We make rehabilitation equipment in small series and sell it through dealers, who also lease it to care homes. They ask for a walking-training robot: the user stands behind it, holds its handle and pushes it along, while its motors set how hard the push is.

1. Volume is 150 a year.
2. It must be at most 630 mm wide, 700 mm long however its wheels stand, 1,150 mm high at its highest setting, and 20 kg.
3. The user walks partly inside it, so leave at least 380 mm clear between its sides at floor level.
4. Handle height adjusts by at least 120 mm without tools, and must not sink when leaned on.
5. It must resist the push with up to 30 N while 150 N of the user's weight rests on the handle, at walking speeds up to 1.2 m/s.
6. It must recognise a push of 20 N wherever the hands are, and not mistake leaning for pushing.
7. A stumbling user may put 1,000 N straight down anywhere on the handle; nothing may break or bend. The front edge of the console must take 200 N.
8. It must not tip with 150 N straight down anywhere on the handle.
9. A stop control near the hands must cut the drive without relying on software. The robot must then drag, also with a flat battery. Switched off, it must roll freely, and it must be possible to park it.
10. It runs 3 hours on a charge, from our stock charger: 28.7 V, 2 A, 5.5 × 2.1 mm plug.
11. It shows and speaks the training programme.
12. It is used indoors and wiped down daily, with no cables outside.
13. Dealers must be able to change a drive wheel on site with hand tools and no soldering.
14. We can fund at most five large moulds for covers. Two people assemble it at a bench.

**Design reasoning**

Two demands pull against each other: 380 mm of clear walking space inside 630 mm of width. That leaves 125 mm a side for wheel, drive, structure and cover, so I settle the wheels first.

**Wheels around a walking person**

Casters beside the user and driven wheels in front would be the usual trolley. But the wheel of a 100 mm caster with 43 mm trail sweeps a radius of 93 mm. Its stem could then stand no further out than 315 − 93 = 222 mm, which leaves 2 × (222 − 93) = 258 mm to walk in. So the driven wheels go beside the user, 496 mm apart, and the casters go in front.

A geared motor inboard of each wheel fails in the same way. With 72 mm wide wheel covers the clear space is 424 mm, and two motors 60 mm long would cut it to 304. Outboard, they would make the robot 688 mm wide. I put the motor inside the wheel: a bought 90 × 16 mm stator on a fixed axle, with the rotor in an aluminium cup under a 152 mm tyre. Across the wheels the robot is 568 mm wide.

Direct drive is enough. Half of 30 N at a 76 mm radius is 1.1 N m, and each motor gives 2.5 N m for good. At 1.2 N m per ampere and 24 V it runs to 20 rad/s, or 1.5 m/s. With no gears, the user feels no lash.

The tyres set the limit. Under the robot's own weight, which I put at 45 N m about the casters' contact, I estimate 26 N of grip. With 150 N on a side bar, 260 mm behind that contact and 790 mm up, and a friction of 0.5, the gain is 150 × 0.26 / (0.48 + 0.5 × 0.79) × 0.5 = 22 N. That makes 48 N. Weight on the front bow adds least. With the casters 70 mm further back it would land over them, and as little as 18 N would be left at the lowest setting. So they stand 523 mm ahead of the drive axle, which makes the robot 697 mm long and leaves (44 + 150 × 0.065) / (0.48 + 0.5 × 0.89) × 0.5 = 29 N.

That still misses the 30 N, so the column with its handle must move 40 mm back, on shorter legs. With about 100 N of the robot's weight moved along, that brings (150 + 100) × 0.04 / (0.48 + 0.5 × 0.89) × 0.5 = 5 N and makes about 34 N, but on a guessed friction, so it must be tested. At their present slope the legs would then cross the spine 25 mm lower, where the dump resistor sits. Their slope, the resistor's place, the shells round the legs' roots and the seats of the fork arms, which grow by 25 mm, have to be worked out first.

**Where the weight goes**

The handle is a closed loop, so there is something to hold at every stage of training. A column leaning back 21° carries it, so that the loop lies over the wheelbase; even at the lowest setting its front edge stays 46 mm behind the casters' contact. Even at full height the rear bar is 80 mm ahead of the drive axle, or 40 once the column is moved, so weight on it can't tip the robot backward.

Sideways is tighter. With the casters' stems 142 mm out and the casters swung inward, the outside of the grip would overhang the line between the wheels by up to about 59 mm, and a stumbling user's 1,000 N there would tip the robot with 59 N m. So the stems stand 210 mm out. That leaves about 22 mm of overhang, or 22 N m, while 19 kg, with a centre of mass that I put about 0.2 m inside that line, holds it down with 186 × 0.2 = 37 N m. As the pedals sweep 99 mm, the robot is up to 2 × (210 + 99) = 618 mm wide.

The legs are one bent 25CrMo4 tube, 25.4 × 3 mm, welded across the front of a square spine. 1,000 N near a rear corner of the loop puts up to about 800 N on one drive wheel, 418 mm from the bend at the spine: 334 N m over a section modulus of 1,061 mm³ is 315 MPa, against a yield of at least 506. Laser-cut gussets hold the crossing. In front, two cast A356 arms are screwed under a 12.7 mm foot plate. A tenon on each lies in a milled groove, so a knock on a caster can't swing the arm. A stumble puts up to about 800 N on one caster, 250 mm out from the plate's edge. Those 200 N m are 110 MPa in the arm's root, against about 165 for A356 hardened to T6, and they pull the inner M6 screw with 8.1 kN, against a proof load of 11.6 in class 8.8. Once the column is moved and the arms are 25 mm longer, it is 800 × 0.275 = 220 N m, or 121 MPa and 8.9 kN.

**A post that must not turn**

Height needs a slide that is stepless, tight and lockable. A row of pin holes would hold well, but it gives steps and needs a second hand. I use a lockable gas spring inside a 28 mm post. It pushes with 100 N against about 45 N of weight along the post, and holds 2,500 N against 934. A paddle beside the console is pulled up to free it; a hand that leans on the paddle only presses it onto its stop.

The post runs in two plain bushes 225 mm apart at every height. 1,000 N acts up to about 200 mm from the upper bush: 200 N m over 1,035 mm³ is 193 MPa. I estimate about as much beside the keyway, which comes close under that bush at full height. The post is 42CrMo4, hardened to 38 HRC and chromed, which also gives the bushes a good surface.

A round post turns, though. Because the column leans, 1,000 N at 208 mm to one side twists it with 208 × sin 21° = 75 N m. A steel key in an acetal glide passes this to a slot in the spine's rear wall: 3,200 N over 22 × 4 mm is 36 MPa on the acetal. The slot opens the spine's section, and I pay for that. I estimate 337 MPa at the slot's ends. S355 would leave 5% there, too little for a stumble, so spine and legs are of 25CrMo4, a weldable steel, ordered with a yield of at least 1.5 × 337 = 506 MPa. A mill has to confirm the square size, and the bends and welds have to be tried.

**Telling a push from a lean**

A simple bending beam under the handle would be cheap to read, but 150 N moved by 100 mm changes its moment by 15 N m, while a level 20 N push, at most 146 mm above it, gives 2.9 N m. The lean would swamp the push. So all load on the loop passes through one milled 7075 body with four gauged spokes, which gives all three forces and all three moments. The signal is small, an estimated 8 microstrain for 20 N, so it is zeroed whenever the handle is let go.

Above it, a 40 × 20 mm steel tongue carries the loop. 1,000 N on the front bow is 237 mm from its rear screws, and with the countersinks taken out that gives 155 MPa. The loop's core is the legs' tube size again; even if one side alone carries that load, 282 mm from the bracket, it sees 266 MPa.

**Stopping without software**

The stop button drops a relay and shorts the motor windings. At 0.2 m/s a wheel makes 3.2 V, which drives 0.8 A through 4 ohm and drags with 12.5 N, so 25 N for both. With a flat battery the relay's rest contact lays a 1 ohm resistor across the motors instead: about 35 N at 0.5 m/s, but next to nothing below 0.1 m/s. If nobody leans on the handle, the tyres pass only about 26 N of either. The main switch opens that path too, so the robot rolls freely when off. There is no holding brake; the casters' pedals park it.

A seven-cell pack suits the charger at 4.1 V a cell. It holds 25.2 × 4.8 = 121 Wh. Console and logic take about 16 W and the motors lose about 7 W at 30 N, so three hours need about 70 Wh.

**Covers, leads and assembly**

Six white shells cover column and legs. The legs lie in one plane, so each leg shell, turned over, fits the other side, and four ABS moulds make all six. Nose, collar and console are printed in PA12 and painted, which needs no tooling at 150 a year. Motor leads run along the legs to in-line plugs. The console's lead is flat and rolls in a trough behind the spine as the post moves.

The frame is welded and coated first, then the wheels go in. The lower bush is screwed into the spine. The post is built up with its head, gas spring, console tub, collar, upper bush and slider, and lowered in. Key and glide follow through the slot. Nose, arms and casters come next, then sensor, handle, boards and battery, and the shells last. To change a wheel, a dealer takes off one leg's shells, cuts a cable tie, parts the plug, undoes a nut and two screws, and slides the wheel out with its leads.

**Check against the brief**

- Volume and moulds: met, with four large cover moulds. Bench assembly by two people: to be tried on the first units.
- Size: met as drawn. Up to 618 mm wide and 697 long as the casters swing, 1,044 high at the top. Under 3 mm of the 700 is left for tolerances, so the welding jig and the arms' machining must keep within that.
- Mass: 19 kg by estimate; to be weighed.
- Walking space: met, 424 mm.
- Height: met, 150 mm along the post, or 140 vertically; the lock holds 2,500 N.
- Resistance: missed with all the weight on the front bow at the lowest setting, where about 29 N is left. About 48 N at the side bars, to be tested.
- Speed: met, 1.5 m/s unloaded. At 1.2 m/s a motor makes 1.2 × 1.2 / 0.076 = 19 V, and braking with 15 N a wheel lowers that by 4 V, so the 25.2 V battery keeps control of it.
- Sensing 20 N: to be tested.
- 1,000 N on the handle: to be proof-loaded, because of the spine's slot, the arms' roots and the bought casters, whose rating must be confirmed.
- 200 N on the console: about 77 MPa in the tray that carries it; the printed tub is to be tested.
- Tipping at 150 N: met on paper. Nor does 1,000 N on one side tip it, with 22 N m against 37.
- Stop, free rolling, parking: met on paper, except for the drag with a flat battery: there is next to none below 0.1 m/s. That stays open until rest contacts lie straight across the windings, in a path that a main switch with more poles still opens. The handle's front bow can hide the button from someone in front; whether a second one is wanted there has to be asked of the buyer.
- Three hours: to be tested; the charger fits.
- Screen and speech: met in hardware, with a 7 inch display and two speakers; the training software isn't part of the model and has to be proven on them.
- Cleaning: no cable shows; the seals are to be tested.
- Wheel change: hand tools and no soldering, so met there; whether the inner leg shell comes free with the column's covers on is to be tried.

The model that follows still has its column too far forward. I won't release it before that is changed, because until then weight on the front bow leaves too little resistance, nor before the drag with a flat battery is settled.

design.py (build123d, millimetres) builds the pieces and their assembly, and ends with product, the parts list, where each made piece names the folder of its shop programs. Its other words: bodies: what moves as one, the first standing still; joins: how the copies of a body hold; joints: a tree, each at 0 in the pose drawn; stops: copies that meet at the end of a range; followers: pushed along until they touch; rolls: how it runs on the floor; cables: drawn only; order: each copy with the way it comes from, and how far; show: about six seconds of the product at work; along: threaded on before the wire is fixed; carries: the load of its use; yearly: how many are made in a year; spec: the ratings, loads, sizes and flows of such a product; drives: what moves each axis; tools: tool points with their payload. Part 1 of 4:

FILE: design.py
"""A push-type gait trainer with a force-sensing loop handle and two motor wheels."""

import functools
import math

from build123d import *


# ---------------------------------------------------------------- layout
# The casters point to -y; the user stands at +y, so +x is the user's left.
HALF_TRACK, TYRE_D, TYRE_W = 248, 152, 40
CASTER_X, WHEELBASE, CASTER_D, TRAIL = 210, 523, 100, 43
CASTER_TURN = (2, -7)
LEAN, NOSE_TIP = 21, (0, -394, 181)  # the column leans back about its tip
CONSOLE_AT = 578  # the console's underside, along the column
LOWER, RAISE = 45, 105  # travel of the handle from where it stands
LEG_SLOPE, LEG_SPREAD = 37, 45  # both legs lie in one plane through the axle
SIDES = (1, -1)


def sin(degrees):
    return math.sin(math.radians(degrees))


def cos(degrees):
    return math.cos(math.radians(degrees))


def tan(degrees):
    return math.tan(math.radians(degrees))


# Frames. COLUMN: y to the rear, z up the post. HOOP: the legs' plane, y down the legs, from the axle's middle.
COLUMN = Plane(NOSE_TIP, x_dir=(1, 0, 0), z_dir=(0, sin(LEAN), cos(LEAN)))
CONSOLE = COLUMN.offset(CONSOLE_AT)
HOOP = Plane((0, 0, TYRE_D / 2), x_dir=(1, 0, 0), z_dir=(0, sin(LEG_SLOPE), cos(LEG_SLOPE)))

# ---------------------------------------------------------------- white shells
WALL = 3
SHORT = 2.5  # each half shell ends this far short of its widest line, which gives it draft
DRAFT, SEAM = 1, 0.8
# Rows: height, half width, front, back.
COLUMN_ROWS = [(70, 55, -64, 63), (90, 57, -66, 66), (170, 64, -70, 75), (250, 66, -70, 79), (330, 64, -68, 77),
               (410, 57, -62, 70), (478, 47, -53, 58), (498, 43, -50, 54)]
NOSE_ROWS = [(-5, 4, -10, -2), (-3, 13, -20, 8), (10, 29, -39, 26), (25, 39, -50, 37), (55, 50, -61, 54), (90, 57, -66, 66)]
COLLAR_ROWS = [(478, 47, -53, 58), (486, 44, -50, 53), (493, 38, -43, 45), (498, 29, -33, 34), (500, 20, -22, 22)]
COLUMN_FOOT, COLUMN_TOP, COLUMN_FULL = 90, 478, 2.5
PARTING_FOOT, PARTING_TOP = -11, -2  # the column's widest line, where its shells meet
ROOT_PARTING = [((75, -5, 127), 0.45, -0.09), ((100, 14, 123), 0.87, -0.16)]  # it runs on over the legs' roots: a point, and slopes across and up
# Rows: distance from the axle along the leg, half width, half height, fullness.
LEG_ROWS = [(-58, 18, 22, 2.2), (-50, 29, 37, 2.6), (-40, 34, 47, 3.2), (-22, 36, 58, 4.4), (0, 36, 62, 5), (25, 36, 58, 5),
            (55, 35, 49, 4.6), (90, 33, 39, 4), (140, 29, 33, 3.4), (200, 25, 31, 3), (280, 23, 31, 2.8), (360, 23, 31, 2.8),
            (430, 23, 32, 2.8), (490, 24, 34, 2.8), (560, 19, 35, 2.8)]
ROOT_SWEEP, ROOT_BLEND = 100, 22
LEG_SEAM_X = 100  # the legs' shells part from the column's here
WHEEL_ARCH_D, WHEEL_ARCH_W, WHEEL_ARCH_R = 168, 46, 10
LEG_SCREWS_AT, LEG_SCREW_RISE, LEG_RIBS_AT = (135, 270, 375), 19.5, (110, 290, 400)
SHELL_SCREWS = [(43, 126), (48, 210), (38, 432)]  # across, height
SHELL_MOUNTS_AT = (108, 465)
PANEL_AT, PANEL_Y, SWITCH_X, JACK_X = 395, 60, -9, 14
SWITCH_CUT, JACK_HOLE = (19.2, 12.9), 8.2  # for a 21 x 15 rocker switch and a 5.5 x 2.1 socket

# ---------------------------------------------------------------- frame
SPINE_W, SPINE_WALL, SPINE_R, SPINE_TOP = 50.8, 4, 5, 476  # square tube with a yield of at least 506 MPa; if it has a seam, that lies in the front wall; nothing runs in its bore
SPINE_FACE = SPINE_W / 2
HOOP_D, HOOP_WALL, HOOP_CORNER_X, ROOT_R, KNEE_R = 25.4, 3, 50, 50.8, 200
HOOP_Y = -SPINE_FACE - HOOP_D / 2
HOOP_REACH = (COLUMN.to_local_coords(HOOP.origin).Y - HOOP_Y) / cos(LEG_SLOPE - LEAN)
HOOP_AT = COLUMN.to_local_coords(HOOP.from_local_coords((0, -HOOP_REACH, 0))).Z
KNEE_REACH = HOOP_REACH - (HALF_TRACK - HOOP_CORNER_X) / tan(LEG_SPREAD)
GUSSET_T, GUSSET_FRONT, GUSSET_BACK, GUSSET_HALF = 4.76, -43, 14, 26
FOOT_Z, FOOT_T, GROOVE_W, GROOVE_DEPTH, GROOVE_FROM, GROOVE_R = 233, 12.7, 20, 3, 7.5, 4.2
FOOT_OUTLINE = [(31, -338), (31, -364), (43, -383), (40, -397), (26, -407)]
SPINE_FOOT = (FOOT_Z + FOOT_T - NOSE_TIP[2]) / cos(LEAN)
NOSE_SCREW_X, NOSE_SCREW_Y, DRAIN_Y, DRAIN_D = 12, -352, -349, 6
YOKE_T, YOKE_GAP, YOKE_DEPTH, YOKE_W, YOKE_R = 3.42, 44, 83, 36, 6.5
YOKE_FACE = YOKE_GAP / 2 + YOKE_T
YOKE_PLAY = 0.5  # the wheel slides in with this play; its nut then springs the outboard cheek home, with 70 N
YOKE_TAB, YOKE_FLARE = 12, (9, 20)  # the web's tab locates the inboard cheek; where the axle's slot starts to flare, and its angle
LEAD_SLOT, LEAD_GATE = (2, 15, 7), 4.5  # from, to, width; it opens to the rear, so that a wheel comes out with its leads

# ---------------------------------------------------------------- fork arms and casters
ARM_ROOT_Y, ARM_ROOT_Z, ARM_DROOP, ARM_BEND_R = -372, 234, 4, 44
ARM_REACH = math.hypot(CASTER_X, WHEELBASE + ARM_ROOT_Y)
ARM_SWEEP = math.degrees(math.atan2(WHEELBASE + ARM_ROOT_Y, CASTER_X))
ARM_ROWS = [(20, 26, 24), (72, 23, 21), (145, 19, 18), (217, 16, 15.5), (253, 14, 14), (283, 12.5, 12.5), (307, 12.5, 12.5)]  # along, half width, half height
ARM_SHOULDER, ARM_BLEND, ARM_PLAY = 72, 7, 1.2
ROOT_SEAM, ROOT_SEAM_Z, SEAM_DEPTH = (31, 34), 230, 0.6  # an oval seam round each arm's root: half width, half height
BELL_D, BELL_Z, BELL_RIM, BELL_TOP = 52, 135, 150, 161
TONGUE_FROM, TONGUE_W, TONGUE_LOW, TONGUE_HIGH, TONGUE_SEAT, TONGUE_STEP = 12, 26, 213, 238, 215, 56
TENON_TOP, TENON_FOOT, TENON_W, TENON_NOSE, TENON_RUN_OUT = FOOT_Z + GROOVE_DEPTH, FOOT_Z - 0.5, GROOVE_W - 0.1, (4, 1), 12.7
ARM_SCREWS_AT, ARM_STOCK = (21, 38), 2
STEM_D, STEM_L, STEM_TAP, STEM_DRILL = 12, 20, 23, 28  # caster stem M12 x 20
PEDAL_PIVOT, PEDAL_TRAVEL, PEDAL_R, HOOD_SEAM_Z, HOOD_WINDOW = (40, 121), 14, 13, 125, (26, 114, 4)
CASTER_CROWN, CASTER_SHOULDER, CASTER_SEAM_D = 3, 4, 81  # the tread is crowned, and meets the wheel's centre in a seam

# ---------------------------------------------------------------- motor wheel (z: outboard from the tyre's middle)
AXLE_D, AXLE_FLATS, AXLE_END, AXLE_FLAT_FROM, AXLE_THREAD_FROM = 12, 10, 31.8, 20.5, 23.5  # bearing 6001; M12
BOSS_D, COLLAR_D, COLLAR_AT, STATOR_BORE, STATOR_FLAT, SHOULDER_D = 24.97, 28, -10.8, 24, 11, 16  # bearing 6805 slides on, clear of the collar
BIG_BEARING, SMALL_BEARING = (25, 37, 7), (12, 28, 8)
BIG_SEAT, SMALL_SEAT = 36.98, 27.98  # N7
BIG_AT, SMALL_AT, STATOR_SEAT = -18, 11, (-2, 8)
AXLE_SCREW_Y, AXLE_TAP, AXLE_DRILL = 8, 10.5, 12.5
LEAD_HOLE_D, LEAD_CROSSES = 7, -21
STATOR_D, STACK, SLOTS = 90, (-5, 11), 18
MAGNET_D, MAGNET_BORE, MAGNET_SPAN = 104, 91.2, (-8, 11)
HUB_D, HUB_MOUTH, HUB_FLOOR, HUB_FACE, HUB_LIP_D = 116, -16, 17, 20.5, 119
HUB_SCREWS, HUB_SCREW_R, HUB_TAP, HUB_DRILL = 6, 55, 7, 8.5
PLATE_FACE, PLATE_RIM, PLATE_FLOOR, SPIGOT_END = -20, -18.5, -17, -11
HALL_Z, HALL_D, HALL_BORE, HALL_SCREW_R, HALL_SCREW_TURNS = -12.1, 95, 46, 26.5, (60, 120, 270)
ENCODER_D, ENCODER_BORE, ENCODER_T = 62, 50, 2.5  # inside the windings, clear of the motor's stray field
TYRE_SHOULDER, TYRE_HOLES, TYRE_HOLE_D, TYRE_HOLE_R = 9, 45, 4.5, 66.5
TREAD_GROOVE_AT, TREAD_GROOVE = 9, (2, 0.8)  # two grooves, shallow enough to strip from the mould
TYRE_STRETCH, BEAD_W, BEAD_DEPTH = 2, 5, 1.5  # the tyre is levered on and off; its bead lies in a groove of the cup
PLUG_D, PLUG_L, PLUG_WAIST, PLUG_FROM, PLUG_TIE_AT = 11, 44, 9, 118, 148  # in-line plug, along the leg from the axle

# ---------------------------------------------------------------- height slide
POST_D, POST_STOCK, POST_WALL, POST_FOOT = 28, 28.575, 2.4, 125
POST_BORE, LEAD_IN = POST_STOCK - 2 * POST_WALL, 0.8
# The ground post runs in two bought bushes, 225 apart at every height. Their housings are screwed to the spine's rear wall, and stand 0.9 clear of its side walls and 1.9 of the wall with the seam.
BUSH, BUSH_PLAY, BUSH_GRIP, BUSH_SHOULDER_D = (28, 32, 25), 0.08, 0.04, 29  # plain bearing, ISO 3547, in an H7 seat
HOUSING_W, HOUSING_FRONT, HOUSING_BACK, HOUSING_R, HOUSING_L = 41, -19.5, SPINE_FACE - SPINE_WALL, 3, 30
HOUSING_SCREWS, HOUSING_TAP, HOUSING_DRILL = [(x, z) for x in (-16, 16) for z in (4.5, 14.5)], 9.3, 11.3
SLIDER_FOOT, SLIDER_TOP, SLIDER_W, SLIDER_BACK, SLIDER_BORE = 303, 351, 40, 20.6, 28.05
UPPER_BUSH_AT, LOWER_BUSH_AT = SLIDER_TOP + RAISE, SLIDER_FOOT - LOWER - 2  # the ends that face the slider; the upper one stops it
HOUSING_TOP, WIPER, WIPER_SEAT = UPPER_BUSH_AT + HOUSING_L, (28, 36, 4), 35.8
COLLAR_SCREW_AT, SOCKET_PLAY, SOCKET_PAD, SOCKET_GAP, WIPER_RING_D = 462, 0.3, (12, 0.25), 43, 34
LOCK_D, LOCK_L, LOCK_DOG, LOCK_HOLE = 8, 8, (5.45, 2.25), 5.6  # set screw ISO 4028; its dog enters a closed hole in the post's wall
# The torque about the post, from steering and from leaning on one side of the loop, passes by a key and its acetal glide into a slot that is milled in the spine.
KEY_AT, KEY_W, KEY_L, KEY_SPAN, KEY_PLAY, KEYWAY_TOP = 323, 8, 22, (11.3, 25.3), 0.05, 350
SLOT_W, GLIDE_W, GLIDE_TOP, GLIDE_BACK, GLIDE_GRIP, GLIDE_SCREW_AT = 14, 13.9, 350, 27, 0.05, 307.5
# The post lead is flat. It leaves the post through the nose of a guide on the glide, and ends in a plug there. A lead of its own,
# tied at both ends, takes up the travel: it rolls flat between the guide's tongue and the back of a trough, clear of the spine.
FLAT_LEAD_T, FLAT_LEAD_X, LEAD_TURNS, LEAD_OUT_AT, LEAD_BEND_R, LOOP_R = 1.5, 10.35, (575, 365), 340, 5, 12
SPOUT_AT, SPOUT, SPOUT_FROM, SPOUT_PLAY, SPOUT_R, LEAD_WAY_SIZE = 342, (10, 7.6), 12, 0.2, 2.5, (5.2, 2.4)
GUIDE_BACK, POST_PLUG, POST_PLUG_AT = 30.5, (13, 6, 16), 316
LEAD_Y, TONGUE_END, GUIDE_TONGUE_W, GRIP_BAR, TIE_NOTCH = GUIDE_BACK + POST_PLUG[1] / 2, 210, 10, (7, 2.5), 3
MOVING_TIE_AT, FIXED_TIE_AT, LOOP_AT = 297, 328, 264
TROUGH_SPAN, TROUGH_W, TROUGH_BACK, GUARD_END, GUARD_BACK = (222, 336), 17, LEAD_Y + 2 * LOOP_R + FLAT_LEAD_T / 2, 452, 38
TROUGH_LUG, TROUGH_SCREWS = (20, 12, 3), [(x, z) for x in (-15.5, 15.5) for z in (280, 428)]
CYLINDER_D, CYLINDER_END, STUD_D, ROD_D, ROD_TOP, ROD_STUD = 19, 230, 8, 8, 395, (6, 9)  # the gas spring stands rod down, as in a swivel chair
ROD_FOOT_D, ROD_FOOT_TIP, ROD_FOOT_TOP, ROD_FOOT_TAP, ROD_FOOT_DRILL = 12.7, 8, CYLINDER_END - LOWER, 14, 17
ROD_SEAT_D, SUNK_HEAD_D = 18, 13.44  # 90 degree countersinks in the foot plate: for the rod's foot, and for its screw, ISO 10642 M6

# ---------------------------------------------------------------- post head and sensor (z: from the console's underside)
TRAY_Z, TRAY_T, TRAY_PLAY, TRAY_SPAN, TRAY_BORE, FLANGE_TOP = 6, 1.9, 0.2, (-79, 20), 30, 27
HEAD_FOOT, HEAD_STEP, HEAD_TOP, HEAD_RELIEF, POST_TOP, NUT_FLOOR = TRAY_Z + TRAY_T, 38, 50, 1.5, 34, 37
HEAD_BLOCK_W, HEAD_BLOCK_FRONT, HEAD_BORE, NUT_POCKET_D, STUD_HOLE, LEAD_OUT_D, HEAD_CHAMFER = 48, -26, 27.94, 21, 8.2, 6, 1.5
# The head is shrunk onto the post with 24 to 43 MPa, over twice what a step rocks it with; that alone holds 7 kN and 100 N m.
HEAD_LOCK_Z = 21  # a lock screw clocks the post, and pins it in the head
TRAY_SCREWS, FLANGE_SCREW_Y, FLANGE_SCREW_Z, TRAY_TAP, TRAY_DRILL = [(-17, 12), (17, 12)], -18, 17, 9.5, 11.5
FLANGE_X = HEAD_BLOCK_W / 2 + TRAY_PLAY + TRAY_T  # the outside of the tray's flanges
# Six-axis sensor: a hub on four spokes. Each spoke ends on a thin web, which gives along the spoke, so that the spokes across a force bend under it.
SENSOR_Y, SENSOR_W, SENSOR_H, SENSOR_R, SENSOR_HUB, SENSOR_BOSS, SENSOR_GAP = -14, 70, 20, 4, 30, 29, 2
SPOKE_W, WEB_T, WEB_REACH, CORNER_NOSE, WINDOW_R = 6, 2, 21.5, 17.5, 3  # 1000 N anywhere on the loop stresses the spokes to 280 MPa at most
PIN_SEAT, PIN_FIT, SPOT_D = 3.97, 4.03, 10.5  # reamed for ISO 2338 pins; counterbore for M6
SENSOR_SCREWS = [(x, y) for x in (-28.5, 28.5) for y in (-28.5, 28.5)]
SENSOR_DOWELS, SENSOR_SEAT, GAUGE, GAUGE_R = [(-22, -22), (22, -22)], 13.5, (4, 5, 0.3), 20.5
HANDLE_SCREWS = [(x, y) for x in (-9, 9) for y in (-9, 9)]
STUD_END, RELEASE_TOP = 42, 44.5
# The paddle is pulled up to free the height. A hand that leans on it only holds it on its stop, and it lies 30 clear of the grip.
LEVER_T, LEVER_SLOT, LEVER_PIVOT, LEVER_BOSS_D, LEVER_TIP, LEVER_END, LEVER_ARM, LEVER_LEG = 4.76, 5.4, (-15, 43.5), 10, 3, -60, (28, 33.5), 7
LEVER_TRAVEL, LEVER_HOLE, PIVOT_D, PIVOT_END, PIVOT_DEPTH, KNOCK_OUT = 7.9, 4.1, 4, -9, 33, (5, 39)
PADDLE, PADDLE_AT, PADDLE_WALL = (22, 30), (-53, -9), 2.2

# ---------------------------------------------------------------- handle
GRIP_D = 38
GRIP_LINE = [(0, 51, 61), (88, 42, 63), (167, 7, 59), (208, -56, 53), (196, -141, 59), (149, -211, 81), (82, -256, 107), (0, -272, 117)]
CORE_D, CORE_WALL, CORE_R = 25.4, 3, 70
CORE_CORNERS = [(35, 51, 61), (147, 27, 62), (219, -51, 51), (194, -152, 59), (140, -223, 86), (55, -270, 116)]
# 1000 N on the front bow bends the bracket's tongue with 237 N m at its rear screws, and 270 at the saddle: 155 and 90 MPa.
BRACKET_W, BRACKET_T, BRACKET_Z, BRACKET_FRONT, BRACKET_KNEE, BRACKET_KNEE_R = 40, 20, HEAD_TOP + SENSOR_H + SENSOR_GAP, -32, 32, 20
SADDLE_D, SADDLE_BORE, SADDLE_BLEND = 40, 25.5, 7.5

# ---------------------------------------------------------------- console
SKIN = 2.5
RIM_W, RIM_FRONT, RIM_BACK, RIM_LOW, RIM_TOP = 230, -221, -62, 31, 42
TUB_W, TUB_FRONT, TUB_TOE, TUB_BACK = 204, -210, -170, -72
NECK_W, NECK_BACK, NECK_R = 80, 30, 18
NECK_TOP, NECK_BROW, BRACKET_PLAY, BRACKET_SILL = 96, -42, 1.5, 61
CONSOLE_SPLIT = RIM_LOW + SKIN
RIM_BAR = 9  # the front rim is solid
LABEL, LABEL_Y = (62, 50), -124
SPEAKER_Y, SPEAKER_Z, SPEAKER = -120, 17, (34, 22, 4)
COVER_SCREWS, RIM_SCREW_Y = [(s * x, y) for s in SIDES for x, y in ((89, -136), (62, -81))], -215.5
TUB_SCREWS = [(side * 18, -69) for side in SIDES]
TUB_PADS = ((-82, -56), (3, NECK_BACK))  # thick floor across the neck
RIB_W, RIB_TOP, RIB_BACK, RIB_RISE = 13, 14, -36, (-180, -202)  # two ribs run from the neck's walls to the front rim
DISPLAY_Y, GLASS, DISPLAY = -145, (180, 116, 1.2), (165, 100, 5)
COMPUTER_AT, COMPUTER_HOLES = (-28, -132), (58, 49)  # Raspberry Pi hole pattern
AMPLIFIER_AT, AMPLIFIER, AMPLIFIER_HOLES = (46, -136), (56, 72), (48, 64)
STOP_BUTTON_Y, STOP_BUTTON_D, STOP_BUTTON_DEPTH, TURRET_D, TURRET_TOP = -68, 16, 19.5, 34, 78  # between the display and the hands
BOARD_SEAT, TUB_SEAT, COVER_SEAT = 16, 3, CONSOLE_SPLIT - 7

# ---------------------------------------------------------------- electrics in the column
PCB_T, BOARD, BOARD_HOLES, BOARD_PITCH, BOARD_Y, STANDOFF = 1.6, (88, 56), (80, 48), 94, 2, 6
CARRIER_T, CARRIER, CARRIER_AT, CARRIER_SCREW_PITCH = 1.52, (218, 60), 313, 202
TIE_AT, TIE_Y, TIE_PITCH, TIE_TAB, TIE_LEAD = 23, 43, 7, (10, 51), 2.2  # a cable tie holds a lead to each carrier's tab
CARRIER_SCREWS_AT = [CARRIER_AT + side * CARRIER_SCREW_PITCH / 2 for side in SIDES]
BATTERY, BATTERY_AT, PAD_FREE, PAD_T = (74, 24, 156), 286, 5, 3.6
CRADLE_T, CRADLE_W, CRADLE_FOOT, CRADLE_TAB, CRADLE_PLAY = 1.21, 40, 18, (40, 16), 0.8
CRADLE_SCREWS_AT = (BATTERY_AT - 90, BATTERY_AT + 90)
DUMP_AT, BRAKE_AT, RESISTOR, RESISTOR_FOOT, RESISTOR_TAGS = 117, 416, (14.2, 14.8, 49.1), (28, 2.5), 72.5  # housing HS50
RESISTOR_HOLES = [(side * 21.4 / 2, side * 39.7 / 2) for side in SIDES]
RESISTOR_SCREWS = [(x, at + s) for at in (DUMP_AT, BRAKE_AT) for x, s in RESISTOR_HOLES]
# The sockets' mouths, on each board.
DRIVER_SOCKETS = {"supply": (-29, 28), "motor": (-15, 28), "hall": (4, 28), "bus": (26, 28)}
POWER_SOCKETS = {"right driver": (-30, 28), "left driver": (-20, 28), "resistor": (-10, 28), "controller": (4.5, 28), "charger": (19, 28), "switch": (29, 28),
                 "battery": (28, -28), "brake": (17, -28)}
CONTROLLER_SOCKETS = {"console": (28, 28), "left driver": (13.5, 28), "right driver": (-1, 28), "power": (-18, 28), "thermistor": (-24, -28)}
AMPLIFIER_SOCKETS = {"post": (-13.5, 36), "gauges": (6.5, 36), "stop": (28, 22), "left speaker": (28, 12), "right speaker": (-28, 22), "computer": (-28, -4)}
HALL_SOCKET, SOCKET_RISE = (-25, -3), 2.5
HEAVY_PLUGS, PLUG_REACH = ("supply", "motor", "battery", "switch", "resistor", "brake", "left driver", "right driver"), 7  # JST VH and XH plugs lie on the board

CLEAR = {3: 3.4, 4: 4.5, 5: 5.5, 6: 6.6}  # ISO 273, medium
CLINCH_HOLE = 4.2  # for M3 self-clinching nuts and standoffs
X, Y, Z = Vector(1, 0, 0), Vector(0, 1, 0), Vector(0, 0, 1)
BASE = (Align.CENTER, Align.CENTER, Align.MIN)


# ================================================================ drawing aids
def pin(at, way, d, length, draft=0):
    """A round pin from a point; it narrows by its draft."""
    plane = Plane(at, z_dir=way)
    if draft:
        return Solid.make_cone(d / 2, d / 2 - length * tan(draft), length, plane)
    return Solid.make_cylinder(d / 2, length, plane)


def block(x0, x1, y0, y1, z0, z1):
    return Solid.make_box(x1 - x0, y1 - y0, z1 - z0, Plane((x0, y0, z0)))


def turned(profile):
    """A round body from its half section (radius, z)."""
    with BuildPart() as part:
        with BuildSketch(Plane.XZ):
            Polygon(*profile, align=None)
        revolve(axis=Axis.Z)
    return part.part


def ring(outer, inner, z0, z1):
    return turned([(inner / 2, z0), (outer / 2, z0), (outer / 2, z1), (inner / 2, z1)])


def drilled(at, way, d, depth, thread=0, tapped=0):
    """A blind hole with its drill point, and the thread in it at its major diameter."""
    mouth = [(thread / 2, 0), (thread / 2, tapped), (d / 2, tapped)] if thread else [(d / 2, 0)]
    return Plane(at, z_dir=way) * turned([(0, 0), *mouth, (d / 2, depth), (0, depth + d / 2 / tan(59))])


def countersink(at, way, d):
    """A 90 degree cone, d across at a point; it runs on outward, clear of a sloping face."""
    return Plane(at, z_dir=way) * turned([(0, -d / 2), (d, -d / 2), (0, d / 2)])


def strap(big, small, apart, thick):
    """The section of a band, drawn tight round two radii that lie side by side along x."""
    lean = math.degrees(math.asin((big - small) / apart))
    with BuildSketch() as band:
        for grown, mode in ((thick, Mode.ADD), (0, Mode.SUBTRACT)):
            rounds = ((0, big + grown), (apart, small + grown))
            for x, r in rounds:
                with Locations((x, 0)):
                    Circle(r, mode=mode)
            Polygon(*((x + r * sin(lean), -side * r * cos(lean)) for side in SIDES for x, r in rounds[::side]), align=None, mode=mode)
    return band.sketch


def bent(corners, radii):
    """Straights between the corners, joined by bends."""
    corners, edges = [Vector(c) for c in corners], []
    start = corners[0]
    for a, b, c, radius in zip(corners, corners[1:], corners[2:], radii):
        before, after = (b - a).normalized(), (c - b).normalized()
        leg = radius * tan(before.get_angle(after) / 2)
        edges += [Edge.make_line(start, b - before * leg), Edge.make_tangent_arc(b - before * leg, before, b + after * leg)]
        start = b + after * leg
    return Wire([*edges, Edge.make_line(start, corners[-1])])


def along(path, distance):
    """The point and the heading at a distance along a path."""
    return path.position_at(distance / path.length), path.tangent_at(distance / path.length)


def tube(path, d, wall=0):
    with BuildPart() as part:
        with BuildSketch(Plane(path @ 0, z_dir=path % 0)):
            Circle(d / 2)
            if wall:
                Circle(d / 2 - wall, mode=Mode.SUBTRACT)
        sweep(path=path)
    return part.part


def even(rows, count):
    """Rows at even steps, on curves that pass through the given ones and never overshoot them."""
    steps = [math.hypot(b[0] - a[0], max(abs(v - u) for u, v in zip(a[1:], b[1:]))) for a, b in zip(rows, rows[1:])]
    rates = [[(v - u) / h for u, v in zip(a, b)] for a, b, h in zip(rows, rows[1:], steps)]
    middle = [[2 * p * q / (p + q) if p * q > 0 else 0 for p, q in zip(a, b)] for a, b in zip(rates, rates[1:])]
    slopes, out = [rates[0], *middle, rates[-1]], []
    for i in range(count):
        s, k = i * sum(steps) / (count - 1), 0
        while k < len(steps) - 1 and s > steps[k]:
            s, k = s - steps[k], k + 1
        t, h = s / steps[k], steps[k]
        out.append([(1 + 2 * t) * (1 - t) ** 2 * a + t * (1 - t) ** 2 * h * p + t * t * (3 - 2 * t) * b + t * t * (t - 1) * h * q
                    for a, b, p, q in zip(rows[k], rows[k + 1], slopes[k], slopes[k + 1])])
    return out


def sunk(rows, wall):
    """The rows (along, half width, front, back, ...) of the room inside a wall."""
    out = []
    for k, row in enumerate(rows):
        a, b = rows[max(k - 1, 0)], rows[min(k + 1, len(rows) - 1)]
        run, rise = b[0] - a[0], (b[1] - a[1] - b[2] + a[2] + b[3] - a[3]) / 3
        forward, inward = (wall * v / math.hypot(run, rise) for v in (rise, run))
        out.append([row[0] + forward, row[1] - inward, row[2] + inward, row[3] - inward, *row[4:]])
    return out


def oval(plane, half, front, back, widest, full):
    """A closed section, widest at y = widest. full: 2 is an ellipse, more flattens its front and back."""
    edges = []
    for way, depth in ((1, back - widest), (-1, front - widest)):
        points = []
        for k in range(13):
            c, s, low, high = way * cos(15 * k), sin(15 * k), 0.9, 1.5
            for _ in range(40):
                r = (low + high) / 2
                low, high = (r, high) if abs(r * c) ** full + (r * s) ** 2 < 1 else (low, r)
            points.append(plane.from_local_coords((half * r * c, widest + depth * r * s)))
        rate = plane.y_dir * depth * math.radians(15)
        edges.append(Edge.make_spline(points, [rate, -rate], parameters=list(range(13)), scale=False))
    return Wire(edges)


def blended(solid, near, reach, radius):
    """Fillets the edges where a limb meets its trunk."""
    edges = [e for e in solid.edges() if all((e @ t - near).length < reach for t in (0, 0.5, 1))]
    return solid.fillet(radius, edges)


def seat(frame, at, way=Z):
    """The place of a screw or pin in a frame: its head points along way."""
    return frame * Plane(at, z_dir=way).location


def corners(at, size):
    return [(at[0] + a * size[0] / 2, at[1] + b * size[1] / 2) for a in SIDES for b in SIDES]


# ================================================================ the skin
def parting(height):
    return PARTING_FOOT + (PARTING_TOP - PARTING_FOOT) * (height - COLUMN_FOOT) / (COLUMN_TOP - COLUMN_FOOT)


def hoop_corners(start):
    """One leg's centre line in the legs' plane, from a distance ahead of the axle to the robot's middle."""
    return [(HALF_TRACK, -start), (HALF_TRACK, -KNEE_REACH), (HOOP_CORNER_X, -HOOP_REACH), (0, -HOOP_REACH)]


LEG_TAIL = 70
LEG_LINE = bent(hoop_corners(-LEG_TAIL), (KNEE_R, ROOT_SWEEP))
HOOP_IN_COLUMN = COLUMN.location.inverse() * HOOP.location
OTHER_LEG = Rot(0, 180, 0)  # each leg piece, turned over, serves the other side


def leg_station(distance):
    return along(LEG_LINE, distance + LEG_TAIL)


@functools.cache
def leg_body(wall, start=-LEG_TAIL):
    rows = even([(u, high, -wide - SHORT, wide + SHORT, full) for u, wide, high, full in LEG_ROWS], 40)
    sections = []
    for u, high, inner, outer, full in sunk(rows, wall):
        if u > start:
            at, heading = leg_station(u)
            sections.append(oval(Plane(at, x_dir=Z, z_dir=heading), high, inner, outer, 0, full))
    return Solid.make_loft(sections)


@functools.cache
def column_body(wall):
    """The column with the roots of both legs blended in."""
    rows = sunk(even([(s, w, f - SHORT, b + SHORT) for s, w, f, b in COLUMN_ROWS], 20), wall)
    body = Solid.make_loft([oval(Plane.XY.offset(s), w, f, b, parting(s), COLUMN_FULL) for s, w, f, b in rows])
    for turn in (Location(), OTHER_LEG):
        place = HOOP_IN_COLUMN * turn
        body = body.fuse(place * leg_body(wall, 380)).solid()
        body = blended(body, (place * Pos(leg_station(512)[0])).position, 55, ROOT_BLEND + wall)
    return body


def cap_body(rows, wall, rim, tip):
    """The nose or the collar: the column's section at its rim, closing to a round tip."""
    sections = []
    for s, w, f, b in sunk(even(rows, 14), wall):
        share = (s - tip) / (rim - tip)
        sections.append(oval(Plane.XY.offset(s), w, f, b, (f + b) / 2 * (1 - share) + parting(rim) * share, 2 + (COLUMN_FULL - 2) * share))
    return Solid.make_loft(sections)


def half_space(at, way, reach=1500):
    return Plane(at, z_dir=way) * block(-reach, reach, -reach, reach, 0, reach)


@functools.cache
def behind_parting():
    """All that lies behind the column's parting, which follows the legs' roots."""
    room = block(-200, 200, -200, 250, 0, 600) & half_space((0, PARTING_FOOT, COLUMN_FOOT), (0, COLUMN_TOP - COLUMN_FOOT, PARTING_FOOT - PARTING_TOP))
    for side in SIDES:
        for (x, y, s), across, up in ROOT_PARTING:
            room &= half_space((side * x, y, s), (-side * across, 1, -up))
    return room.solid()


def shell_screws():
    """Where the column's shells are screwed together: the faces on which the bosses meet."""
    return [Vector(side * x, parting(s) - 14, s) for x, s in SHELL_SCREWS for side in SIDES]


def column_shell_form(front):
    """A column shell's outer body, all that is taken from it on the inside, and all that is taken from the outside."""
    shift = Pos(0, SHORT if front else -SHORT, 0)
    space = block(-195, 195, -150, 190, 30, 540)
    kept = block(SEAM - LEG_SEAM_X, LEG_SEAM_X - SEAM, -200, 250, COLUMN_FOOT + SEAM, COLUMN_TOP - SEAM)
    side = kept - behind_parting() if front else kept & behind_parting()
    inside, outside = (space - side) + shift * column_body(WALL), []
    if front:
        for at in shell_screws():
            inside -= pin(at, -Y, 7.2, 60, -DRAFT / 2) - pin(at, -Y, 2.9, 60, DRAFT / 2)
    else:
        mounts = [Vector(0, SPINE_FACE, s) for s in SHELL_MOUNTS_AT]
        for at in shell_screws() + mounts:
            inside -= pin(at, Y, 13, 110, -DRAFT / 2)
            outside.append(pin(at + Y * WALL, Y, 8.8, 150, -DRAFT / 2) + pin(at, Y, 3.6 if at in mounts else 3.9, WALL + 1))
        inside -= panel_pocket(2)
        outside.append(panel_pocket(0) + Pos(SWITCH_X, PANEL_Y - 0.5, PANEL_AT) * Box(SWITCH_CUT[0], 3, SWITCH_CUT[1], mode=Mode.PRIVATE)
                       + pin((JACK_X, PANEL_Y - 2, PANEL_AT), Y, JACK_HOLE, 3))
    return shift * column_body(0), inside, outside


def panel_pocket(wall):
    """The recess for the main switch and the charging socket."""
    with BuildPart() as part:
        with BuildSketch(Plane((0, PANEL_Y - wall, PANEL_AT), x_dir=X, z_dir=Y)):
            RectangleRounded(48 + 2 * wall, 22 + 2 * wall, 5 + wall)
        extrude(amount=40, taper=-3)
    return part.part


def column_shell(front):
    body, inside, outside = column_shell_form(front)
    with BuildPart() as part:
        add(body)
        add(inside, mode=Mode.SUBTRACT)
        for pocket in outside:
            add(pocket, mode=Mode.SUBTRACT)
    return part.part


def make_column_front():
    return column_shell(True)


def make_column_rear():
    return column_shell(False)


def leg_screws():
    return [leg_station(u)[0] + Z * side * LEG_SCREW_RISE for u in LEG_SCREWS_AT for side in SIDES]


def leg_side(way):
    """All that lies outboard (1) or inboard (-1) of the leg's parting."""
    line = [leg_station(u)[0] for u in (-LEG_TAIL, 185, 210, 235, 260, 280, 305, 330, 350, 470)]
    line = [(HALF_TRACK, 150), *((p.X, p.Y) for p in line[1:]), (line[-1].X - 90 * sin(LEG_SPREAD), line[-1].Y - 90 * cos(LEG_SPREAD))]
    with BuildPart() as part:
        with BuildSketch():
            Polygon(*line, (way * 600, line[-1][1]), (way * 600, line[0][1]), align=None)
        extrude(amount=200, both=True)
    return part.part


def wheel_arch(way):
    arch = pin((HALF_TRACK + way * WHEEL_ARCH_W / 2, 0, 0), X * -way, WHEEL_ARCH_D, WHEEL_ARCH_W / 2 + 2, -2)
    return arch.fillet(WHEEL_ARCH_R, arch.edges().filter_by(GeomType.CIRCLE).sort_by(SortBy.RADIUS)[:1])


def leg_shell_form(way):
    """A leg shell's outer body, all that is taken from it on the inside, and all that is taken from the outside."""
    shift, pull = Pos(-way * SHORT, 0, 0), X * way
    room, core = shift * leg_body(WALL), tube(bent(hoop_corners(0), (KNEE_R, ROOT_R)), HOOP_D + 0.1)
    for u in LEG_RIBS_AT:  # saddles that clamp the leg's tube
        at, _ = leg_station(u)
        with BuildPart() as rib:
            with BuildSketch(Plane(at - pull * 2, x_dir=Y, z_dir=pull)):
                Rectangle(1.5, 90)
            extrude(amount=42, taper=-DRAFT / 2)
            add(core, mode=Mode.SUBTRACT)
            if way < 0:  # way for the motor's leads
                add(block(at.X - 45, at.X, at.Y - 5, at.Y + 5, -6, 6), mode=Mode.SUBTRACT)
        room -= rib.part
    kept = leg_side(way) & block(LEG_SEAM_X, 500, -600, 200, -200, 200)
    inside, outside = (block(0, 340, -520, 110, -100, 100) - kept) + wheel_arch(way) + room, []
    for at in leg_screws():
        if way > 0:
            inside = inside - (pin(at, pull, 6, 45, -DRAFT / 2) - pin(at, pull, 2.35, 45, DRAFT / 2)) + pin(at - pull * 8, pull, 10.6, 8)
        else:
            inside = inside - pin(at, pull, 10, 45, -DRAFT / 2) + pin(at - pull * 8, pull, 7, 8)
            outside.append(pin(at + pull * WALL, pull, 6.2, 250, -DRAFT / 2) + pin(at, pull, 3.2, WALL + 1))
    return shift * leg_body(0), inside, outside


def leg_shell(way):
    body, inside, outside = leg_shell_form(way)
    with BuildPart() as part:
        add(body)
        add(inside, mode=Mode.SUBTRACT)
        for pocket in outside:
            add(pocket, mode=Mode.SUBTRACT)
    return part.part


def make_leg_outer_shell():
    return leg_shell(1)


def make_leg_inner_shell():
    return leg_shell(-1)


# ================================================================ fork arms, nose and collar
ARMS = [Pos(0, ARM_ROOT_Y, 0) * Rot(0, 0, turn) for turn in (-ARM_SWEEP, 180 + ARM_SWEEP)]
ARM_LINE = bent([(0, 0, ARM_ROOT_Z), (ARM_REACH, 0, ARM_ROOT_Z - ARM_REACH * tan(ARM_DROOP)), (ARM_REACH, 0, BELL_Z)], (ARM_BEND_R,))
WORLD_IN_COLUMN = COLUMN.location.inverse()


@functools.cache
def arm_body(end=1000):
    sections = []
    for u, wide, high in even(ARM_ROWS, 31):
        if u < end:
            at, heading = along(ARM_LINE, u)
            sections.append(oval(Plane(at, x_dir=Y.cross(heading), z_dir=heading), high, -wide, wide, 0, 2))
    return Solid.make_loft(sections)


def drafted(outline, half, draft=1.5):
    """A side outline drawn out to both sides of the arm's parting."""
    with BuildPart() as part:
        with BuildSketch(Plane.XZ):
            Polygon(*outline, align=None)
        extrude(amount=half, both=True, taper=draft)
    return part.part


def arm_casting(stock):
    """The fork arm as it is cast, with machining stock on the tongue's end and under the bell."""
    neck, under = ARM_ROWS[-1][1], BELL_Z - stock - 0.7
    with BuildPart() as part:
        add(arm_body())
        add(Pos(ARM_REACH, 0, 0) * turned([(0, 120), (BELL_D / 2, 120), (BELL_D / 2, BELL_RIM - 2), (BELL_D / 2 - 2, BELL_RIM + 2),
                                           (neck + 2.5, BELL_TOP - 2), (neck - 1, BELL_TOP + 4), (0, BELL_TOP + 4)]))
        add(drafted([(ARM_SHOULDER, under), (300, under), (300, 300), (ARM_SHOULDER, 300)], 40), mode=Mode.INTERSECT)
        add(drafted([(TONGUE_FROM - stock, TONGUE_LOW), (ARM_SHOULDER + 8, TONGUE_LOW), (ARM_SHOULDER + 8, TONGUE_HIGH), (TONGUE_FROM - stock, TONGUE_HIGH)], TONGUE_W / 2))
    return part.part


def tenon_flank(side):
    """What is milled away beside the tenon, which has a tapered nose."""
    half, end = TENON_W / 2, TONGUE_STEP - TENON_RUN_OUT / 2
    points = [(TONGUE_FROM, half - TENON_NOSE[1]), (TONGUE_FROM + TENON_NOSE[0], half), (end, half), (end, half + TENON_RUN_OUT), (TONGUE_FROM, half + TENON_RUN_OUT)]
    with BuildSketch(Plane.XY.offset(TENON_FOOT)) as flank:
        Polygon(*((x, side * y) for x, y in points[::side]), align=None)
        with Locations((end, side * (half + TENON_RUN_OUT / 2))):
            Circle(TENON_RUN_OUT / 2)
    return flank.sketch


def make_fork_arm():
    with BuildPart() as part:
        add(arm_casting(ARM_STOCK))
        add(block(0, 300, -50, 50, 100, BELL_Z), mode=Mode.SUBTRACT)
        add(block(0, TONGUE_FROM, -50, 50, 200, 300), mode=Mode.SUBTRACT)
        add(block(0, TONGUE_STEP, -50, 50, TENON_TOP, 300), mode=Mode.SUBTRACT)
        for side in SIDES:
            extrude(tenon_flank(side), amount=10, dir=Z, mode=Mode.SUBTRACT)
        add(block(0, TONGUE_STEP, -50, 50, 200, TONGUE_SEAT), mode=Mode.SUBTRACT)
        for u in ARM_SCREWS_AT:
            add(pin((u, 0, 200), Z, CLEAR[6], 50), mode=Mode.SUBTRACT)
        add(drilled((ARM_REACH, 0, BELL_Z), Z, 10.2, STEM_DRILL, STEM_D, STEM_TAP), mode=Mode.SUBTRACT)
    return part.part


def nose_screws():
    return [Vector(side * NOSE_SCREW_X, NOSE_SCREW_Y, FOOT_Z) for side in SIDES]


def root_seam():
    with BuildPart() as part:
        with BuildSketch(Plane((TONGUE_FROM, 0, ROOT_SEAM_Z), x_dir=Y, z_dir=X)):
            Ellipse(*(half + SEAM for half in ROOT_SEAM))
            Ellipse(*ROOT_SEAM, mode=Mode.SUBTRACT)
        extrude(amount=ARM_SHOULDER)
    return part.part


def make_nose():
    body = cap_body(NOSE_ROWS, 0, COLUMN_FOOT, NOSE_ROWS[0][0])
    for arm in ARMS:
        place = WORLD_IN_COLUMN * arm
        body = body.fuse(place * (arm_body(100) & block(30, 90, -50, 50, 150, 300))).solid()
        meets = [e for e in body.edges() if all(36 < (place.inverse() * Pos(e @ t)).position.X < 70 and abs((place.inverse() * Pos(e @ t)).position.Y) < 27 for t in (0, 0.5, 1))]
        body = body.fillet(ARM_BLEND, meets)
    under_seams = cap_body(NOSE_ROWS, SEAM_DEPTH, COLUMN_FOOT, NOSE_ROWS[0][0])
    room = cap_body([*NOSE_ROWS, (100, 58, -67, 67)], SKIN, COLUMN_FOOT, NOSE_ROWS[0][0])
    for at in nose_screws():
        room -= WORLD_IN_COLUMN * pin(at, -Z, 13, 70)
    with BuildPart() as part:
        add(body)
        add(room, mode=Mode.SUBTRACT)
        for at in nose_screws():
            add(WORLD_IN_COLUMN * (pin(at - Z * 3, -Z, 8.5, 70) + pin(at + Z, -Z, CLEAR[4], 5)), mode=Mode.SUBTRACT)
        for arm in ARMS:
            place = WORLD_IN_COLUMN * arm
            add(place * root_seam() - under_seams, mode=Mode.SUBTRACT)
            add(place * block(ARM_SHOULDER - ARM_PLAY, 100, -30, 30, 195, 260), mode=Mode.SUBTRACT)
            add(place * block(TONGUE_FROM, 80, -TONGUE_W / 2 - ARM_PLAY, TONGUE_W / 2 + ARM_PLAY, TONGUE_LOW - ARM_PLAY, TONGUE_HIGH + ARM_PLAY), mode=Mode.SUBTRACT)
            for u in ARM_SCREWS_AT:  # ways for the arm's screws
                add(place * pin((u, 0, TONGUE_SEAT), -Z, 11, 60), mode=Mode.SUBTRACT)
    return part.part


def make_collar():
    tip, sleeve = COLLAR_ROWS[-1][0], SPINE_W + 2 * SOCKET_PLAY
    room = cap_body([(470, 48, -54, 60), *COLLAR_ROWS], SKIN, COLUMN_TOP, tip)
    with BuildPart() as socket:  # fits over the spine
        with BuildSketch(Plane.XY.offset(COLLAR_SCREW_AT - 8)):
            RectangleRounded(sleeve + 2 * SKIN, sleeve + 2 * SKIN, SPINE_R + SKIN)
            RectangleRounded(sleeve, sleeve, SPINE_R - 1, mode=Mode.SUBTRACT)
        extrude(amount=50)
        for side in SIDES:  # pads under the screws
            add(pin((side * (sleeve / 2 - SOCKET_PAD[1]), 0, COLLAR_SCREW_AT), X * side, SOCKET_PAD[0], 1))
        add(block(-SOCKET_GAP / 2, SOCKET_GAP / 2, 0, SPINE_W, 0, SPINE_TOP + 1), mode=Mode.SUBTRACT)  # for the screws in the spine's rear wall
    keeper = pin(Z * (HOUSING_TOP + SOCKET_PLAY), Z, WIPER_RING_D, 30)  # keeps the wiper in its seat
    with BuildPart() as part:
        add(cap_body(COLLAR_ROWS, 0, COLUMN_TOP, tip))
        add(socket.part & block(-50, 50, -50, 50, 400, COLUMN_TOP + 2))
        add(room - socket.part - keeper, mode=Mode.SUBTRACT)
        add(pin((0, 0, COLUMN_TOP), Z, POST_D + 1, 40), mode=Mode.SUBTRACT)
        add(pin((-40, 0, COLLAR_SCREW_AT), X, CLEAR[3], 80), mode=Mode.SUBTRACT)
    return part.part


# ================================================================ casters (bought; origin on the floor under the stem)
HOOD_TOP = BELL_Z - 3.5


def make_caster_stem():
    return turned([(0, 118), (6, 118), (6, HOOD_TOP), (BELL_D / 2, HOOD_TOP), (BELL_D / 2, BELL_Z), (STEM_D / 2, BELL_Z),
                   (STEM_D / 2, BELL_Z + STEM_L - 1), (STEM_D / 2 - 1, BELL_Z + STEM_L), (0, BELL_Z + STEM_L)])


def make_caster_hood():
    axle, half = CASTER_D / 2, BELL_D / 2
    with BuildPart() as part:
        with BuildSketch(Plane.YZ) as side:
            Polygon((-half, HOOD_TOP), (-half, 86), (-2, 74), (TRAIL - 8, axle - 22), (TRAIL + 26, axle - 4), (64, 100), (64, 110), (half + 2, 112), (half + 2, HOOD_TOP), align=None)
            fillet(side.vertices().filter_by_position(Axis.Y, 0, 90).filter_by_position(Axis.X, -10, 100), 14)
        extrude(amount=half, both=True)
        with BuildSketch():
            Circle(half)
            Polygon((-half, 0), (half, 0), (19, 72), (-19, 72), align=None)
        extrude(amount=BELL_Z, mode=Mode.INTERSECT)
        with BuildSketch(Plane.XZ) as front:
            Polygon((-half - 1, 150), (-half - 1, 84), (-16, 20), (16, 20), (half + 1, 84), (half + 1, 150), align=None)
        extrude(amount=100, both=True, mode=Mode.INTERSECT)
        add(block(-16, 16, -3, 100, 0, 104), mode=Mode.SUBTRACT)
        add(block(-16, 16, -40, 0, 0, 92), mode=Mode.SUBTRACT)
        with BuildSketch(Plane.XZ):
            RectangleRounded(*HOOD_WINDOW, align=(Align.CENTER, Align.MIN))
        extrude(amount=100, both=True, mode=Mode.SUBTRACT)
        add(ring(BELL_D + 2, BELL_D - 2 * SEAM_DEPTH, HOOD_SEAM_Z, HOOD_SEAM_Z + SEAM) & block(-30, 30, -30, 8, 0, BELL_Z), mode=Mode.SUBTRACT)
        for side in SIDES:  # thread guards and the pedal's lugs
            add(Plane((0, TRAIL, axle), z_dir=X * side) * turned([(0, 12.5), (37, 12.5), (37, 14.5), (30, 17), (0, 19)]))
            add(Pos(side * 15.5, 0, 0) * block(-2.5, 2.5, 20, PEDAL_PIVOT[0] + 6, 108, PEDAL_PIVOT[1] + 4))
        add(pin((-13, TRAIL, axle), X, 8, 26))
        add(pin((-14, *PEDAL_PIVOT), X, 4, 28))
        add(pin((0, 0, 117.9), Z, 12.1, 20), mode=Mode.SUBTRACT)
    return part.part


def make_caster_wheel():
    rim = CASTER_D / 2
    with BuildPart() as part:
        with BuildSketch(Plane.XZ) as section:
            with BuildLine():
                side = [(rim - CASTER_CROWN, 15), (38, 15), (38, 4), (15, 4), (15, 12.3), (4.05, 12.3)]
                Polyline(*side, *((r, -z) for r, z in side[::-1]))
                ThreePointArc(side[0], (rim, 0), (rim - CASTER_CROWN, -15))
            make_face()
            fillet(section.vertices().group_by(Axis.X)[-1], CASTER_SHOULDER)
            with Locations(*((CASTER_SEAM_D / 2, face * 15) for face in SIDES)):
                Rectangle(SEAM, 2 * SEAM_DEPTH, mode=Mode.SUBTRACT)
        revolve(axis=Axis.Z)
    return part.part


def make_caster_pedal():
    y, z = PEDAL_PIVOT
    with BuildPart() as part:
        with BuildSketch(Plane.YZ) as side:
            Polygon((30, HOOD_TOP), (60, HOOD_TOP), (98, 126), (98, 118), (67, 112), (66, 114), (50, 114), (50, 128.5), (30, 128.5), align=None)
            fillet(side.vertices().group_by(Axis.X)[-1], 3)
        extrude(amount=20, both=True)
        fillet(part.edges().filter_by_position(Axis.X, 19, 21).filter_by_position(Axis.Z, 128.8, 140).filter_by_position(Axis.Y, 40, 97)
               + part.edges().filter_by_position(Axis.X, -21, -19).filter_by_position(Axis.Z, 128.8, 140).filter_by_position(Axis.Y, 40, 97), 2)
        with BuildSketch():  # its tip is rounded
            RectangleRounded(40.2, 197, PEDAL_R)
        extrude(amount=BELL_Z, mode=Mode.INTERSECT)
        with BuildSketch(Plane.YZ):  # hub and brake shoe
            Polygon((y - 5, 129), (y - 5, z - 5), (56, 102), (64, 100), (78, 116), (60, 129), align=None)
        extrude(amount=12.8, both=True)
        add(pin((-14, y, z), X, 4.1, 28), mode=Mode.SUBTRACT)
    return part.part


CASTERS = [Pos(side * CASTER_X, -WHEELBASE, 0) * Rot(0, 0, turn) for side, turn in zip(SIDES, CASTER_TURN)]


# ================================================================ welded frame
def rear_slot(y, ends, width, radius=None):
    """A slot along the column between two ends, in a face that looks to the rear; without a radius its ends are round."""
    with BuildSketch(Plane((0, y, sum(ends) / 2), x_dir=Z, z_dir=Y)) as slot:
        if radius:
            RectangleRounded(ends[1] - ends[0], width, radius)
        else:
            SlotOverall(ends[1] - ends[0], width)
    return slot.sketch


def glide_slot():
    return rear_slot(SPINE_FACE, (SLIDER_FOOT - LOWER - 1, GLIDE_TOP + RAISE + 1), SLOT_W)


HOUSINGS = [Pos(0, 0, UPPER_BUSH_AT), Pos(0, 0, LOWER_BUSH_AT) * Rot(0, 180, 0)]  # one piece; the lower one is turned over

def make_spine():
    with BuildPart() as part:
        with BuildSketch(Plane.XY.offset(SPINE_TOP)):
            RectangleRounded(SPINE_W, SPINE_W, SPINE_R)
            RectangleRounded(SPINE_W - 2 * SPINE_WALL, SPINE_W - 2 * SPINE_WALL, SPINE_R - SPINE_WALL, mode=Mode.SUBTRACT)
        extrude(amount=-SPINE_TOP)
        split(bisect_by=Plane((0, 0, SPINE_FOOT), z_dir=(0, -sin(LEAN), cos(LEAN))))
        extrude(glide_slot(), amount=2 * SPINE_WALL, dir=-Y, mode=Mode.SUBTRACT)
        for way, at, d, _ in spine_holes():
            add(pin(at, -way, d, 2 * SPINE_WALL), mode=Mode.SUBTRACT)
    return part.part


def spine_holes():
    """Face, place, diameter, and whether it is tapped."""
    plain = [(Y, spot(place, (x, 0, z)), CLEAR[5]) for place in HOUSINGS for x, z in HOUSING_SCREWS]
    tapped = [*((X * side, Z * s) for side in SIDES for s in (*CARRIER_SCREWS_AT, COLLAR_SCREW_AT)), *((Y, Z * s) for s in SHELL_MOUNTS_AT), *((Y, X * x + Z * s) for x, s in TROUGH_SCREWS),
              *((-Y, Z * s) for s in CRADLE_SCREWS_AT), *((-Y, X * x + Z * s) for x, s in RESISTOR_SCREWS)]
    return [*((way, way * SPINE_FACE + at, d, False) for way, at, d in plain), *((way, way * SPINE_FACE + at, 3, True) for way, at in tapped)]


def hoop_line():
    half = hoop_corners(YOKE_DEPTH + YOKE_T)[:-1]
    return [*half, *((-x, y) for x, y in half[::-1])], (KNEE_R, ROOT_R, ROOT_R, KNEE_R)


def make_leg_hoop():
    return tube(bent(*hoop_line()), HOOP_D, HOOP_WALL)


def gusset_outline():
    with BuildSketch() as outline:
        Polygon((GUSSET_FRONT, -20), (-SPINE_FACE, -GUSSET_HALF), (GUSSET_BACK, -GUSSET_HALF), (GUSSET_BACK, GUSSET_HALF), (-SPINE_FACE, GUSSET_HALF), (GUSSET_FRONT, 20), align=None)
        fillet(outline.vertices(), 3)
        SlotCenterPoint((HOOP_Y - 10, 0), (HOOP_Y, 0), HOOP_D + 0.2, mode=Mode.SUBTRACT)
    return outline.sketch


def make_gusset():
    with BuildPart() as part:
        extrude(gusset_outline(), amount=GUSSET_T, dir=Z)
    return part.part


def foot_holes():
    """Places and threads."""
    return [*(((arm * Pos(u, 0, 0)).position, 6) for arm in ARMS for u in ARM_SCREWS_AT), *((Vector(at.X, at.Y, 0), 4) for at in nose_screws())]


def foot_blank():
    with BuildSketch() as outline:
        Polygon(*FOOT_OUTLINE, *((-x, y) for x, y in FOOT_OUTLINE[::-1]), align=None)
        fillet(outline.vertices(), 4)
    return outline.sketch


def arm_groove(arm):
    """It takes an arm's tenon, so that a knock on the caster can't swing the arm."""
    with BuildSketch() as groove:
        with Locations(arm * Pos(GROOVE_FROM, 0)):
            RectangleRounded(TONGUE_STEP - GROOVE_FROM, GROOVE_W, GROOVE_R, align=(Align.MIN, Align.CENTER))
    return groove.sketch


def foot_axis(z):
    """Where the column's axis lies, at a height over the foot plate's underside."""
    return Vector(0, NOSE_TIP[1] + (FOOT_Z + z - NOSE_TIP[2]) * tan(LEAN), z)


def make_foot_plate():
    up = COLUMN.z_dir
    with BuildPart() as part:
        extrude(foot_blank(), amount=FOOT_T, dir=Z)
        for arm in ARMS:
            extrude(arm_groove(arm), amount=GROOVE_DEPTH, dir=Z, mode=Mode.SUBTRACT)
        for at, d in [*foot_holes(), (Y * DRAIN_Y, DRAIN_D)]:
            add(pin(at, Z, d, FOOT_T), mode=Mode.SUBTRACT)
        add(pin(foot_axis(0), up, CLEAR[6], 2 * FOOT_T), mode=Mode.SUBTRACT)
        add(countersink(foot_axis(FOOT_T), -up, ROD_SEAT_D), mode=Mode.SUBTRACT)
        add(countersink(foot_axis(0), up, SUNK_HEAD_D), mode=Mode.SUBTRACT)
    return part.part


def yoke_cheek(outboard):
    """One cheek's outline about the axle, up to the web's outside."""
    slot, (start, flare) = AXLE_FLATS + 0.2, YOKE_FLARE
    with BuildSketch() as cheek:
        Circle(YOKE_W / 2)
        Rectangle(YOKE_DEPTH + YOKE_T, YOKE_W, align=(Align.MIN, Align.CENTER))
        if outboard:  # takes the axle's 10 mm flats
            SlotCenterPoint((-15, 0), (1.5, 0), slot, mode=Mode.SUBTRACT)
            Rectangle(AXLE_D + 0.2, slot, mode=Mode.SUBTRACT)
            mouth = [(-start, slot / 2), (-2 * start, slot / 2 + start * tan(flare))]
            Polygon(*mouth, *((x, -y) for x, y in mouth[::-1]), align=None, mode=Mode.SUBTRACT)
        else:
            with Locations((0, AXLE_SCREW_Y), (0, -AXLE_SCREW_Y)):
                Circle(CLEAR[5] / 2, mode=Mode.SUBTRACT)
            SlotCenterPoint((sum(LEAD_SLOT[:2]) / 2, 0), (LEAD_SLOT[1], 0), LEAD_SLOT[2], mode=Mode.SUBTRACT)
            Rectangle(YOKE_W, LEAD_GATE, align=(Align.MAX, Align.CENTER), mode=Mode.SUBTRACT)
            with Locations((YOKE_DEPTH, 0)):
                Rectangle(YOKE_T, YOKE_TAB + 0.2, align=(Align.MIN, Align.CENTER), mode=Mode.SUBTRACT)
    return cheek.sketch


def make_wheel_yoke():
    """The outboard cheek and the web; the inboard cheek is welded on. A mandrel through both yokes sets toe and camber while they are welded to the hoop."""
    with BuildPart() as part:
        with BuildSketch(Plane.XZ):
            with Locations((YOKE_DEPTH + YOKE_T, YOKE_FACE)):
                RectangleRounded(150, 100, YOKE_R + YOKE_T, align=Align.MAX)
            with Locations((YOKE_DEPTH, YOKE_GAP / 2)):
                RectangleRounded(200, 150, YOKE_R, align=Align.MAX, mode=Mode.SUBTRACT)
        extrude(amount=YOKE_W / 2, both=True)
        extrude(Pos(0, 0, -YOKE_GAP / 2) * yoke_cheek(True), amount=2 * YOKE_GAP, dir=Z, mode=Mode.INTERSECT)
        add(block(YOKE_DEPTH, YOKE_DEPTH + YOKE_T, -YOKE_TAB / 2, YOKE_TAB / 2, -YOKE_FACE, 0))
    return part.part


def make_yoke_cheek():
    with BuildPart() as part:
        extrude(yoke_cheek(False), amount=YOKE_T, dir=Z)
    return part.part


# ================================================================ motor wheel
WHEELS = [Plane((side * HALF_TRACK, 0, TYRE_D / 2), x_dir=-HOOP.y_dir, z_dir=X * side).location for side in SIDES]
LEAD_WAY = Vector(-1, 0, 1).normalized()  # the leads cross the axle at 45 degrees
GLUE = 0.08
AXLE_PROFILE = [(0, -YOKE_GAP / 2), (BOSS_D / 2 - 0.8, -YOKE_GAP / 2), (BOSS_D / 2, -YOKE_GAP / 2 + 0.8), (BOSS_D / 2, COLLAR_AT),
                (COLLAR_D / 2, COLLAR_AT), (COLLAR_D / 2, STATOR_SEAT[0]), (STATOR_BORE / 2 - GLUE / 2, STATOR_SEAT[0]),
                (STATOR_BORE / 2 - GLUE / 2, STATOR_SEAT[1] - 0.5), (STATOR_BORE / 2 - GLUE / 2 - 0.5, STATOR_SEAT[1]), (SHOULDER_D / 2, STATOR_SEAT[1]),
                (SHOULDER_D / 2, SMALL_AT), (AXLE_D / 2, SMALL_AT), (AXLE_D / 2, AXLE_END - 1), (AXLE_D / 2 - 1, AXLE_END), (0, AXLE_END)]
CUP_OUTSIDE = [(HUB_D / 2 - 0.5, HUB_MOUTH), (HUB_D / 2, HUB_MOUTH + 0.5), (HUB_D / 2, HUB_FACE - 2), (HUB_LIP_D / 2, HUB_FACE - 2),
               (HUB_LIP_D / 2, HUB_FACE - 0.5), (HUB_LIP_D / 2 - 0.5, HUB_FACE)]
